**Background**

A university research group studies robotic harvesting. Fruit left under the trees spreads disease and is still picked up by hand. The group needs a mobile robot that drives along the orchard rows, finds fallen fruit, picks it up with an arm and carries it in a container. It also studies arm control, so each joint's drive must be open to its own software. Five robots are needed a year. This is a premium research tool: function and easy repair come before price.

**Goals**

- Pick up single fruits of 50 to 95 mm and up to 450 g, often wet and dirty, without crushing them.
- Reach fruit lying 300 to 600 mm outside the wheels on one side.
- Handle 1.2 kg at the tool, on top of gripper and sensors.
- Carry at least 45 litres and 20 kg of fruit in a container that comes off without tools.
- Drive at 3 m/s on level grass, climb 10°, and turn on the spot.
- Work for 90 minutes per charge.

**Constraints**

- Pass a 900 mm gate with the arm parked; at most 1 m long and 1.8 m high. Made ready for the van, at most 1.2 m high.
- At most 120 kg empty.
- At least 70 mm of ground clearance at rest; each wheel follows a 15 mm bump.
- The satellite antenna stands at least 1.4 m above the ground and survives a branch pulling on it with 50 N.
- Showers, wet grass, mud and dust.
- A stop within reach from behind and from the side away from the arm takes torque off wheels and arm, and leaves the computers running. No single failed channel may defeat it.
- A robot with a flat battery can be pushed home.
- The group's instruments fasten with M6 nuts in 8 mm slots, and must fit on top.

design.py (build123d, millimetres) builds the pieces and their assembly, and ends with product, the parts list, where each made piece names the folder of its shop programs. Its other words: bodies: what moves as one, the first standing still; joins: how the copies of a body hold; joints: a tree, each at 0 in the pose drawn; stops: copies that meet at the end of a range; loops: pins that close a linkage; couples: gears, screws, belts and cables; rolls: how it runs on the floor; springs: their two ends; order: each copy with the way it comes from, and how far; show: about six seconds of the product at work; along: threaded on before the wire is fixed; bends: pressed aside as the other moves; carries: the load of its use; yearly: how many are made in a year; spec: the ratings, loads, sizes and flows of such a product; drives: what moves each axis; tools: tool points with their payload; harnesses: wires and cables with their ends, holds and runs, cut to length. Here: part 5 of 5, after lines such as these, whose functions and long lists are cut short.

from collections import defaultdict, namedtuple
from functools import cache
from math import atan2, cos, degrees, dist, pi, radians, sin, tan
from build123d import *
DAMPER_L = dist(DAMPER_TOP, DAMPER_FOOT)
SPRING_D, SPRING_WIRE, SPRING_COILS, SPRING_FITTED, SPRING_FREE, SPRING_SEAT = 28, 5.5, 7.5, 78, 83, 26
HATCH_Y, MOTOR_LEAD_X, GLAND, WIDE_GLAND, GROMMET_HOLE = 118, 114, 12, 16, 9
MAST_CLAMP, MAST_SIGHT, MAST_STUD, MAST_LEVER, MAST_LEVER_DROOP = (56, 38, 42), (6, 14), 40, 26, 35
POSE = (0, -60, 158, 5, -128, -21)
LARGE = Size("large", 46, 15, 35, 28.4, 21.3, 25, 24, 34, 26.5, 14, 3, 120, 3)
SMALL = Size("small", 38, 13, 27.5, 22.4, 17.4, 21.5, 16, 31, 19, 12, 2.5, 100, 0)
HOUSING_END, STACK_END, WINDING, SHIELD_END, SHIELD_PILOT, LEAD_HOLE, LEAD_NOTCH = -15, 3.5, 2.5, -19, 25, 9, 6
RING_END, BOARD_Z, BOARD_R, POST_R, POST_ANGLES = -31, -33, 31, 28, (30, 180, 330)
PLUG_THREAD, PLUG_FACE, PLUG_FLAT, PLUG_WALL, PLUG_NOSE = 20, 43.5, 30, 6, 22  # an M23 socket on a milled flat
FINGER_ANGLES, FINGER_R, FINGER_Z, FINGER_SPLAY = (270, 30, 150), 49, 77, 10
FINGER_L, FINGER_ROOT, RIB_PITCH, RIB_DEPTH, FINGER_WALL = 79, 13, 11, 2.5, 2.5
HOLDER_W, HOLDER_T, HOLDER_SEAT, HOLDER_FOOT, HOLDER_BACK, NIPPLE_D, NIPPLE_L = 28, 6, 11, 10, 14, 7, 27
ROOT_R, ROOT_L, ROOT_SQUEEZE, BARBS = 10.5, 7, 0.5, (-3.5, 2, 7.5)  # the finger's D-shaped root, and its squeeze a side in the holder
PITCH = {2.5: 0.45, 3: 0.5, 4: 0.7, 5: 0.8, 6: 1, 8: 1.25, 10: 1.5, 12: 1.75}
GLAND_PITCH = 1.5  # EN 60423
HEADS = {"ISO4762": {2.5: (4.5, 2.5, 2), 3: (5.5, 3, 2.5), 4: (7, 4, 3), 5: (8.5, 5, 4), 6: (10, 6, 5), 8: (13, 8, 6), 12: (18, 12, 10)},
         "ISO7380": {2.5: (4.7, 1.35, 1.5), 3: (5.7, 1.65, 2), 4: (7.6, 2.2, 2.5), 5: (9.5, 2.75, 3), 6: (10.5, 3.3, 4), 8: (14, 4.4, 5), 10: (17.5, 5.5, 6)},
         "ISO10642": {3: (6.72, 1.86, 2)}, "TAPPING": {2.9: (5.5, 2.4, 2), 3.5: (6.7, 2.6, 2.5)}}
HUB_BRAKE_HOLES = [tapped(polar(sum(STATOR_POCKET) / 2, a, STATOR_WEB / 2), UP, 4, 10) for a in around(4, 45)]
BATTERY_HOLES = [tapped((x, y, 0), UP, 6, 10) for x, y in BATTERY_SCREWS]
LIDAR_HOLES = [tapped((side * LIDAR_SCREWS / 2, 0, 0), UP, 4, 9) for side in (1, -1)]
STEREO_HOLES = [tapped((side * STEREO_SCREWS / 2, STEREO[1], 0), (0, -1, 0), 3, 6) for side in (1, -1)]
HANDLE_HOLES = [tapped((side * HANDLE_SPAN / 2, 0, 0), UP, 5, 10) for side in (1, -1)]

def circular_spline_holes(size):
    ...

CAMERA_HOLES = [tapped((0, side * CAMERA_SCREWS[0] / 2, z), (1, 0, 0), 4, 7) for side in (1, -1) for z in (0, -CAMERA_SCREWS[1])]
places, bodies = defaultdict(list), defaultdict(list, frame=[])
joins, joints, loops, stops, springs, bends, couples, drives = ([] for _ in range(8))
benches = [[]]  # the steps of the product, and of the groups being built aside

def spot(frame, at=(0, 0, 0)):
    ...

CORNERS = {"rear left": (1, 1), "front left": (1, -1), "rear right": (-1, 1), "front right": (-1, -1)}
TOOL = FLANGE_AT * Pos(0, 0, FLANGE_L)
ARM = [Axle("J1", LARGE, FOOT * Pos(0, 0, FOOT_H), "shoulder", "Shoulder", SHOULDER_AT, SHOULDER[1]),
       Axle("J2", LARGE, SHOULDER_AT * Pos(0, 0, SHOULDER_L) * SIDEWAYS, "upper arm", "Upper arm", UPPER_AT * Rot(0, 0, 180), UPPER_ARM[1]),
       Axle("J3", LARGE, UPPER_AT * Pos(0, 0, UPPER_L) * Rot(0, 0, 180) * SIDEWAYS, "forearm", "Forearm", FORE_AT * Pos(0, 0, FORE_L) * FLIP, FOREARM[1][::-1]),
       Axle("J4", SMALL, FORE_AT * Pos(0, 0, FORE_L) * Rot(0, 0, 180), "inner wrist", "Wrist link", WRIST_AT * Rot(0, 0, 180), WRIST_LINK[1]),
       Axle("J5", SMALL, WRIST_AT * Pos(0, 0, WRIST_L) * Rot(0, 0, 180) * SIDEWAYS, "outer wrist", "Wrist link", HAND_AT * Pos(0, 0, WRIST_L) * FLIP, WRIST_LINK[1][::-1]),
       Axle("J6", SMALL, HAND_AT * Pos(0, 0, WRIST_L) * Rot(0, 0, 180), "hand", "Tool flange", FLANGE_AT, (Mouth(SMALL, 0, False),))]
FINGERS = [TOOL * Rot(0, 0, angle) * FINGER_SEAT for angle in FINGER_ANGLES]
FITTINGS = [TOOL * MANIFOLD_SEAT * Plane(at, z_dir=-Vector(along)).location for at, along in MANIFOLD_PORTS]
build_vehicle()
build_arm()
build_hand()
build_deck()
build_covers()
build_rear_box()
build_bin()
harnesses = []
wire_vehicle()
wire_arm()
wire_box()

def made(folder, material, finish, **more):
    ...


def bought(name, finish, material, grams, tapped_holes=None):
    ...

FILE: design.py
def thread(male, d, z0, z1, pitch=None):
    return {"male": male, "d": d, "pitch": pitch or PITCH[d], "from": [0, 0, z0], "to": [0, 0, z1]}


def threads(holes):
    return [{"male": False, "d": h["tap"], "pitch": h["pitch"], "from": h["at"], "to": list(Vector(h["at"]) + Vector(h["along"]) * h["tap_depth"])} for h in holes]


def post_threads(stud):
    return [thread(True, 2.5, 0, -stud), thread(False, 2.5, SHIELD_END - BOARD_Z, SHIELD_END - BOARD_Z - 7)]


def pose(*angles, grip=0):
    """The arm's joints at those angles from straight up, and the fingers' curl."""
    return {**{axle.name: angle - drawn for axle, angle, drawn in zip(ARM, angles, POSE)}, **{f"finger {k}": grip for k in (1, 2, 3)}}


BAR_ALLOY, SHEET_ALLOY, PROFILE_ALLOY = "aluminium 6061-T6", "aluminium 5052-H32", "aluminium 6063-T6"
MILD, STEEL, INOX, LAMINATION = "mild steel S235", "alloy steel 42CrMo4", "stainless steel 304", "electrical steel M270-35A"
HUB_MOTOR = "frameless outer-rotor brushless motor 136 x 50 with Hall sensors, 48 V 500 W, 20 N m"
MOTORS = {LARGE: "frameless brushless motor 50 x 14, 24 V 210 W, 0.54 N m", SMALL: "frameless brushless motor 43 x 12, 24 V 65 W, 0.17 N m"}
# The gears have the high-torque series' sizes, lengths and limits; their bearing rings are made to order, since stock units are too wide for so slim an arm
REDUCERS = {LARGE: "strain wave reducer size 17, 120:1, 51 N m mean and 70 peak, with a slim crossed-roller bearing made to order, 70 x 26.5",
            SMALL: "strain wave reducer size 14, 100:1, 14 N m mean and 36 peak, with a slim crossed-roller bearing made to order, 55 x 23.5"}
HUB_BRAKE = "spring-applied disc brake 48 V 10 W, 18 N m"
BRAKES = {LARGE: "spring-applied friction brake 48 x 10, 48 V 8 W, 0.7 N m", SMALL: "spring-applied friction brake 32 x 10, 48 V 3 W, 0.16 N m"}
DAMPER = f"coil-over damper {DAMPER_L:.0f} mm, with steel eye sleeves, bump rubber and spring 110 N/mm of {SPRING_COILS} coils, {SPRING_FREE} free and {SPRING_FITTED} fitted"
LIDAR_UNIT, CLAMP = "solid-state lidar, Ethernet-powered, 9 W", "over-centre toggle clamp with adjustable rubber-tipped spindle, 500 N"

product = {
    "name": "Fallen-fruit collecting robot",
    "yearly": 5,
    "pieces": {
        "Chassis side": made("chassis_side", MILD, "black paint"),
        "Battery tray": made("battery_tray", SHEET_ALLOY, "#1a1a1c anodised aluminium"),
        "Bulkhead": made("bulkhead", MILD, "black paint"),
        "Pivot post": made("pivot_post", STEEL, "nickel"),
        "Swing arm": made("swing_arm", BAR_ALLOY, "#1a1a1c anodised aluminium"),
        "Pivot bush": bought("dry polymer flanged plain bush 25 x 28 x 21.5, 80 MPa, bore E10 once pressed in", "grey plastic", "PA6", 5),
        "Thrust washer": bought("hardened chamfered washer EN 14399-6 M24", "zinc steel", "steel C45", 31),
        "Heavy washer": bought("thick washer DIN 7349 M12, 200 HV", "zinc steel", "steel C45", 27),
        "Wide washer": bought("wide washer DIN 440 M10", "stainless steel", INOX, 19),
        "Damper": bought(DAMPER, "#1a1a1c anodised aluminium", BAR_ALLOY, 90),
        "Damper rod": bought(DAMPER, "chrome", STEEL, 55),
        "Damper spring": bought(DAMPER, "black paint", "spring steel", 120),
        "Damper buffer": bought(DAMPER, "black rubber", "rubber NR", 1.5),
        "Damper sleeve": bought(DAMPER, "zinc steel", STEEL, 28),
        "Axle": made("axle", "stainless steel 303", "stainless steel"),
        "Axle potting": bought("soft two-part polyurethane potting resin, 1 ml", "black rubber", "TPE", 1.2),
        "Key": bought("parallel key DIN 6885 A 8 x 7 x 18", "steel", "steel C45", 7),
        "Hub stator": bought(HUB_MOTOR, "copper", LAMINATION, 2500),
        "Hub magnet ring": bought(HUB_MOTOR, "steel", STEEL, 1200),
        "Hub brake": bought(HUB_BRAKE, "blackened steel", STEEL, 800, threads(HUB_BRAKE_HOLES)),
        "Hub brake disc": bought(HUB_BRAKE, "steel", STEEL, 110),
        "Hub shim": bought("shim ring DIN 988 30 x 42, chosen for 0.1 of end float", "steel", "spring steel", 3),
        "Rim": made("rim", BAR_ALLOY, "aluminium"),
        "Inner hub cover": made("inner_hub_cover", BAR_ALLOY, "aluminium"),
        "Outer hub cover": made("outer_hub_cover", BAR_ALLOY, "aluminium"),
        "Hub bearing inner": {"bought": "BEARING 6004"},
        "Hub bearing outer": {"bought": "BEARING 6004"},
        "Hub seal": bought("shaft lip seal DIN 3760 20 x 35 x 7", "black rubber", "rubber NBR", 8),
        "Tyre": bought("foam-filled lugged tyre 235 x 112", "#4a4847 rubber", "rubber NR", 1700),
        "Battery": bought("LiFePO4 battery 48 V 15 Ah with protection board, thermistor, slow 35 A fuse, 60 A for 10 s, and charge and switch inputs fused 7.5 A and 1 A", "blue plastic", "ABS", 7800, threads(BATTERY_HOLES)),
        "Main plate": made("main_plate", SHEET_ALLOY, "#1a1a1c anodised aluminium"),
        "Shelf": made("shelf", BAR_ALLOY, "aluminium"),
        "Fan duct": made("fan_duct", "PA12", "black plastic"),
        "Fan strip": made("fan_strip", SHEET_ALLOY, "aluminium"),
        "Fan": bought("fan 40 x 40 x 10 with guard and filter mat, IP55, 12 V 1 W", "black plastic", "ABS", 16),
        "Gland": bought("cable gland M12 x 1.5 for 3 to 6.5 mm, with sealing washer", "black plastic", "PA6", 4, [thread(True, GLAND, 0, -8, GLAND_PITCH)]),
        "Gland nut": bought("lock nut M12 x 1.5", "black plastic", "PA6", 1, [thread(False, GLAND, 0, 5, GLAND_PITCH)]),
        "Split gland": bought("split cable gland M16 x 1.5 with insert for 4 mm", "black plastic", "PA6", 8, [thread(True, WIDE_GLAND, 0, -8, GLAND_PITCH)]),
        "Wide gland": bought("cable gland M16 x 1.5 for 5 to 10 mm, with sealing washer", "black plastic", "PA6", 7, [thread(True, WIDE_GLAND, 0, -8, GLAND_PITCH)]),
        "Wide gland nut": bought("lock nut M16 x 1.5", "black plastic", "PA6", 2, [thread(False, WIDE_GLAND, 0, 5, GLAND_PITCH)]),
        "Tie mount": bought("adhesive tie mount 19 x 19", "black plastic", "PA6", 1),
        "Standoff": {"bought": "STANDOFF M3x14"},
        "Power board": made("power_board", "FR4", "green"),
        "Wheel drive": bought("brushless servo drive 48 V 15 A, 30 A peak, Hall inputs, speed ramp, two safe-torque-off inputs 10 to 60 V, brake output with a supply pin of its own and a hand-release input, CANopen", "aluminium", BAR_ALLOY, 160),
        "Vehicle computer": bought("fanless computer 12 V 35 W with CAN, USB 3, Ethernet and inertial unit", "#1a1a1c anodised aluminium", BAR_ALLOY, 1100),
        "Router": bought("wireless router 12 V 15 W with three Ethernet ports, one of them powered", "white plastic", BAR_ALLOY, 130),
        "Arm converter": bought("DC-DC converter 48 V to 24 V, 480 W, with enable input", "aluminium", BAR_ALLOY, 520),
        "Logic converter": bought("DC-DC converter 48 V to 12 V, 150 W", "aluminium", BAR_ALLOY, 170),
        "Front cover": made("front_cover", "ASA", "#0c0c0e plastic"),
        "Rear cover": made("rear_cover", "ASA", "#0c0c0e plastic"),
        "Seam seal": bought("self-adhesive closed-cell EPDM foam strip 10 x 5", "black foam", "foam", 5),
        "Lidar": bought(LIDAR_UNIT, "aluminium", BAR_ALLOY, 450, threads(LIDAR_HOLES)),
        "Lidar window": bought(LIDAR_UNIT, "#08080a plastic", "PC", 50),
        "Stop button": bought("emergency stop button 22 mm, two positive-opening NC contacts 60 V 2 A", "red plastic", "PA6", 45, [thread(True, 22, 0, -14, 1)]),
        "Main switch": bought("rotary switch 22 mm, 60 V 2 A", "black plastic", "PA6", 45, [thread(True, 22, 0, -14, 1)]),
        "Charge socket": bought("charging socket 22 mm, 60 V 8 A", "black plastic", "PA6", 45, [thread(True, 22, 0, -14, 1)]),
        "Release switch": bought("selector switch 22 mm, 60 V 2 A: wheels (latched), off, arm (spring return), with a contact that is shut only at off", "black plastic", "PA6", 50, [thread(True, 22, 0, -14, 1)]),
        "Rescue socket": bought("two-pole socket 22 mm, keyed apart from the charger's, 60 V 8 A", "black plastic", "PA6", 45, [thread(True, 22, 0, -14, 1)]),
        "Panel nut": bought("panel nut M22 x 1", "black plastic", "PA6", 2, [thread(False, 22, 0, 5, 1)]),
        "Dowel": {"bought": "ISO2338 5x16"},
        "Foot socket": made("foot_socket", BAR_ALLOY, "#39459c paint"),
        "Foot tube": made("foot_tube", BAR_ALLOY, "white paint"),
        "Controller post": bought("hexagon spacer M2.5 x 14, stud 6", "stainless steel", INOX, 2, post_threads(6)),
        "Board post": bought("hexagon spacer M2.5 x 14, stud 10", "stainless steel", INOX, 2, post_threads(10)),
        "Controller board": made("controller_board", "FR4", "green"),
        "Arm socket": bought("M23 panel socket with O-ring, IP67, 6 x 20 A", "nickel", "brass C360", 48, [thread(True, PLUG_THREAD, 0, -8, GLAND_PITCH)]),
        "Housing large": made("housing_large", BAR_ALLOY, "aluminium"),
        "Output cap large": made("output_cap_large", BAR_ALLOY, "aluminium"),
        "Stator large": bought(MOTORS[LARGE], "copper", LAMINATION, 110),
        "Rotor large": bought(MOTORS[LARGE], "steel", STEEL, 40),
        "Flexspline large": bought(REDUCERS[LARGE], "steel", STEEL, 45),
        "Output bearing large": bought(REDUCERS[LARGE], "steel", STEEL, 110),
        "Circular spline large": bought(REDUCERS[LARGE], "steel", STEEL, 190, threads(circular_spline_holes(LARGE))),
        "Wave generator large": bought(REDUCERS[LARGE], "steel", STEEL, 55),
        "Joint seal large": bought("X-ring AS568-148, 69.52 x 2.62, greased", "black rubber", "rubber NBR", 1.5),
        "Cable tube large": made("cable_tube_large", INOX, "stainless steel"),
        "End shield large": made("end_shield_large", BAR_ALLOY, "aluminium"),
        "Brake large": bought(BRAKES[LARGE], "blackened steel", STEEL, 108),
        "Brake disc large": bought(BRAKES[LARGE], "steel", STEEL, 14),
        "Sleeve large": made("sleeve_large", "PA12", "white plastic", flexible=True),
        "Housing small": made("housing_small", BAR_ALLOY, "aluminium"),
        "Output cap small": made("output_cap_small", BAR_ALLOY, "aluminium"),
        "Stator small": bought(MOTORS[SMALL], "copper", LAMINATION, 70),
        "Rotor small": bought(MOTORS[SMALL], "steel", STEEL, 20),
        "Flexspline small": bought(REDUCERS[SMALL], "steel", STEEL, 25),
        "Output bearing small": bought(REDUCERS[SMALL], "steel", STEEL, 60),
        "Circular spline small": bought(REDUCERS[SMALL], "steel", STEEL, 95, threads(circular_spline_holes(SMALL))),
        "Wave generator small": bought(REDUCERS[SMALL], "steel", STEEL, 30),
        "Joint seal small": bought("X-ring AS568-138, 53.64 x 2.62, greased", "black rubber", "rubber NBR", 1.5),
        "Cable tube small": made("cable_tube_small", INOX, "stainless steel"),
        "End shield small": made("end_shield_small", BAR_ALLOY, "aluminium"),
        "Brake small": bought(BRAKES[SMALL], "blackened steel", STEEL, 38),
        "Brake disc small": bought(BRAKES[SMALL], "steel", STEEL, 7),
        "Sleeve small": made("sleeve_small", "PA12", "white plastic", flexible=True),
        "Rotor shaft": made("rotor_shaft", STEEL, "steel"),
        "Tube bush": bought("dry polymer plain bush 10 x 12 x 5, bore to size once pressed in", "grey plastic", "PTFE", 0.3),
        "Drive board": made("drive_board", "FR4", "green"),
        "Rotor bearing inner": {"bought": "BEARING 6802"},
        "Rotor bearing outer": {"bought": "BEARING 6802"},
        "Wave washer": bought("bearing preload wave washer 20 x 24, 1.5 free, 0.6 fitted", "steel", "spring steel", 0.3),
        "Lead bush": bought("insulating bush 9 x 7.6 x 4", "white plastic", "PA6", 0.2),
        "Motor encoder ring": bought("reflective optical code disc with index on hub, 26 mm", "aluminium", BAR_ALLOY, 3),
        "Output encoder ring": bought("encoder magnet ring 10 x 16, N42SH, diametrically magnetised", "nickel", STEEL, 1.5),
        "Shoulder": made("shoulder", "aluminium A356", "white paint"),
        "Upper arm": made("upper_arm", "aluminium A356", "white paint"),
        "Forearm": made("forearm", "aluminium A356", "white paint"),
        "Wrist link": made("wrist_link", "aluminium A356", "white paint"),
        "Shoulder strap": bought("rubber strap with a conduit eye", "black rubber", "rubber EPDM", 4),
        "Tool flange": made("tool_flange", BAR_ALLOY, "white paint"),
        "Camera bracket": made("camera_bracket", "PA12", "white plastic"),
        "Conduit stay": made("conduit_stay", "PA12", "black plastic"),
        "Stay cap": made("stay_cap", "PA12", "black plastic"),
        "Collar knob": bought("thumb screw M4 x 8 with aluminium knob 22 mm", "aluminium", BAR_ALLOY, 20, [thread(True, 4, 0, -8)]),
        "Wrist camera": bought("time-of-flight camera IP67, Ethernet-powered, 12 W", "#18181b paint", BAR_ALLOY, 400, threads(CAMERA_HOLES)),
        "Air manifold": made("air_manifold", BAR_ALLOY, "white paint"),
        "Hose fitting": bought("push-in fitting M5 for 4 mm hose", "nickel", "brass C360", 4, [thread(True, 5, 0, -4)]),
        "Gripper hub": made("gripper_hub", BAR_ALLOY, "aluminium"),
        "Finger holder": made("finger_holder", "PA12", "white plastic"),
        "Air nipple": bought("barbed bulkhead nipple M8, push-in for 4 mm hose", "nickel", "brass C360", 12, [thread(True, 8, -ROOT_L, 7 - NIPPLE_L)]),
        "Finger": made("finger", "silicone", "#efe2bd rubber"),
        "Finger sole": made("finger_sole", "silicone", "#efe2bd rubber"),
        "Nipple nut": {"bought": "ISO4035 M8"},
        "Right support": made("support", SHEET_ALLOY, "aluminium"),
        "Left support": made("support", SHEET_ALLOY, "#1a1a1c anodised aluminium"),
        "Cross rail": made("cross_rail", PROFILE_ALLOY, "aluminium"),
        "Side rail": made("side_rail", PROFILE_ALLOY, "aluminium"),
        "Post": made("post", PROFILE_ALLOY, "aluminium"),
        "Washer M6": {"bought": "ISO7089 M6"},
        "Slot nut": bought("slot 8 nut M6", "zinc steel", MILD, 9, [thread(False, 6, -2, -10.5)]),
        "Rail cap": bought("screw-on end cap for 40 x 40 profile", "black plastic", "PA6", 6),
        "Gusset": bought("die-cast corner bracket 40 x 40 with tabs for slot 8", "aluminium", "aluminium A380", 38),
        "Stereo bracket": made("stereo_bracket", SHEET_ALLOY, "#1a1a1c anodised aluminium"),
        "Stereo camera": bought("stereo camera, 120 mm base, USB 3, 5 V 2 W", "#141416 paint", BAR_ALLOY, 165, threads(STEREO_HOLES)),
        "Bin seat A": made("bin_seat_a", "PA12", "black plastic"),
        "Bin seat B": made("bin_seat_b", "PA12", "black plastic"),
        "Bin runner": made("bin_runner", "acetal (POM)", "black plastic"),
        "Clamp base": bought(CLAMP, "zinc steel", MILD, 45),
        "Clamp lever": bought(CLAMP, "zinc steel", MILD, 30),
        "Clamp pad": bought(CLAMP, "black rubber", "rubber CR", 2),
        "Clamp grip": bought(CLAMP, "#c8473c plastic", "PVC", 3),
        "Rear box": made("rear_box", SHEET_ALLOY, "aluminium"),
        "Box side": made("box_side", SHEET_ALLOY, "aluminium"),
        "Door frame": made("door_frame", SHEET_ALLOY, "aluminium"),
        "Roof brace": made("roof_brace", SHEET_ALLOY, "aluminium"),
        "Box panel": made("box_panel", SHEET_ALLOY, "aluminium"),
        "Box door": made("box_door", SHEET_ALLOY, "aluminium"),
        "Door seal": made("door_seal", "foam", "black foam"),  # self-adhesive closed-cell EPDM
        "Louvre": bought("snap-in louvred vent 80 x 80 with filter mat, IP54", "grey plastic", "ASA", 30),
        "Panel spacer": bought("spacer 10 x 5.3 x 9", "aluminium", BAR_ALLOY, 1.5),
        "Door standoff": {"bought": "STANDOFF M4x4"},
        "Antenna grommet": bought("cable grommet 9 x 2, 3 mm bore", "black rubber", "rubber EPDM", 1),
        "Conduit grommet": bought("cable grommet 22 x 2, 16 mm bore", "black rubber", "rubber EPDM", 2),
        "Air board": made("air_board", "FR4", "green"),
        "Vision computer": bought("vision computer 12 V 40 W with CAN, USB and two Ethernet ports, one of them powered", "#1a1a1c anodised aluminium", BAR_ALLOY, 900),
        "Satellite receiver": bought("RTK satellite receiver, USB, 5 V 1 W", "blue plastic", BAR_ALLOY, 70),
        "Air pump": bought("diaphragm air pump 12 V 8 W, 100 kPa, with filter and regulator", "grey plastic", BAR_ALLOY, 280),
        "Air valve": bought("3/2 solenoid valve 12 V 2 W, push-in ports 4 mm", "aluminium", BAR_ALLOY, 90),
        "Mast foot": made("mast_foot", "PA12", "black plastic"),
        "Lower mast": made("lower_mast", PROFILE_ALLOY, "#1a1a1c anodised aluminium"),
        "Upper mast": made("upper_mast", PROFILE_ALLOY, "#1a1a1c anodised aluminium"),
        "Mast clamp": made("mast_clamp", "PA12", "black plastic"),
        "Mast lever": bought(f"clamping lever with stud M4 x {MAST_STUD}", "black paint", INOX, 16, [thread(True, 4, 0, -MAST_STUD)]),
        "Mast head": made("mast_head", "PA12", "black plastic"),
        "Washer M4": {"bought": "ISO7089 M4"},
        "Nut M4": {"bought": "ISO10511 M4"},
        "Antenna": bought("multi-band satellite antenna with coaxial lead", "black plastic", "ASA", 170),
        "Bin floor": made("bin_floor", SHEET_ALLOY, "aluminium"),
        "Bin side": made("bin_side", SHEET_ALLOY, "aluminium"),
        "Bin end": made("bin_end", SHEET_ALLOY, "aluminium"),
        "Tie block": bought("clip-in cable tie block for slot 8", "black plastic", "PA6", 2),
        "Handle": bought("bridge handle, M5 inserts 74 apart", "black plastic", "PA6", 25, threads(HANDLE_HOLES)),
        **{name: {"bought": name} for name in places if name.split()[0] in HEADS},
    },
    "bodies": dict(bodies), "joins": joins, "joints": joints, "loops": loops, "stops": stops, "springs": springs, "bends": bends, "couples": couples, "drives": drives,
    "rolls": {"along": [0, -1, 0], "wheels": [[f"{corner} wheel", f"Tyre-{k}"] for k, corner in enumerate(CORNERS, 1)]},
    # The arm's rating: 2 kg at full reach, less 0.8 of hand and camera. The soft fingers curl under one fruit of up to 0.45 kg.
    "tools": [{"on": "Gripper hub-1", "at": spot(TOOL, (0, 0, FINGER_Z + FINGER_L / 2)), "payload_kg": 1.2}],
    "carries": [{"on": ["Bin floor-1"], "newtons": 200}],
    "harnesses": harnesses,
    "order": benches[0],
    "show": [{"move": {"roll": 500, **pose(0, -10, 30, 0, -30, 0)}, "seconds": 1.2},
             {"move": pose(-90, 10, 40, 0, 60, 0), "seconds": 0.9},
             {"move": pose(-90, 78, 66, 0, 36, 60), "seconds": 1},
             {"move": pose(grip=25), "seconds": 0.4},
             {"move": pose(-90, 0, 30, 0, 60, 60, grip=25), "seconds": 0.9},
             {"move": pose(90, -8, 40, 30, 70, 0, grip=25), "seconds": 1.1},
             {"move": pose(90, -5, 62, 0, 96, 0, grip=25), "seconds": 0.5},
             {"move": pose(grip=0), "seconds": 0.4}],
    "spec": {"grams": 90000, "volts": 48,
             "flows": [*[{"of": "air", "bar": 1, "in": spot(FITTINGS[0], (0, 0, 12)), "out": spot(outlet, (0, 0, 12)), "bore": 2} for outlet in FITTINGS[1:]],
                       *[{"of": "air", "bar": 1, "in": spot(seat, (0, 0, 2 - NIPPLE_L)), "out": spot(seat, (-2, 0, FINGER_L - 12)), "bore": 2} for seat in FINGERS]]},
}
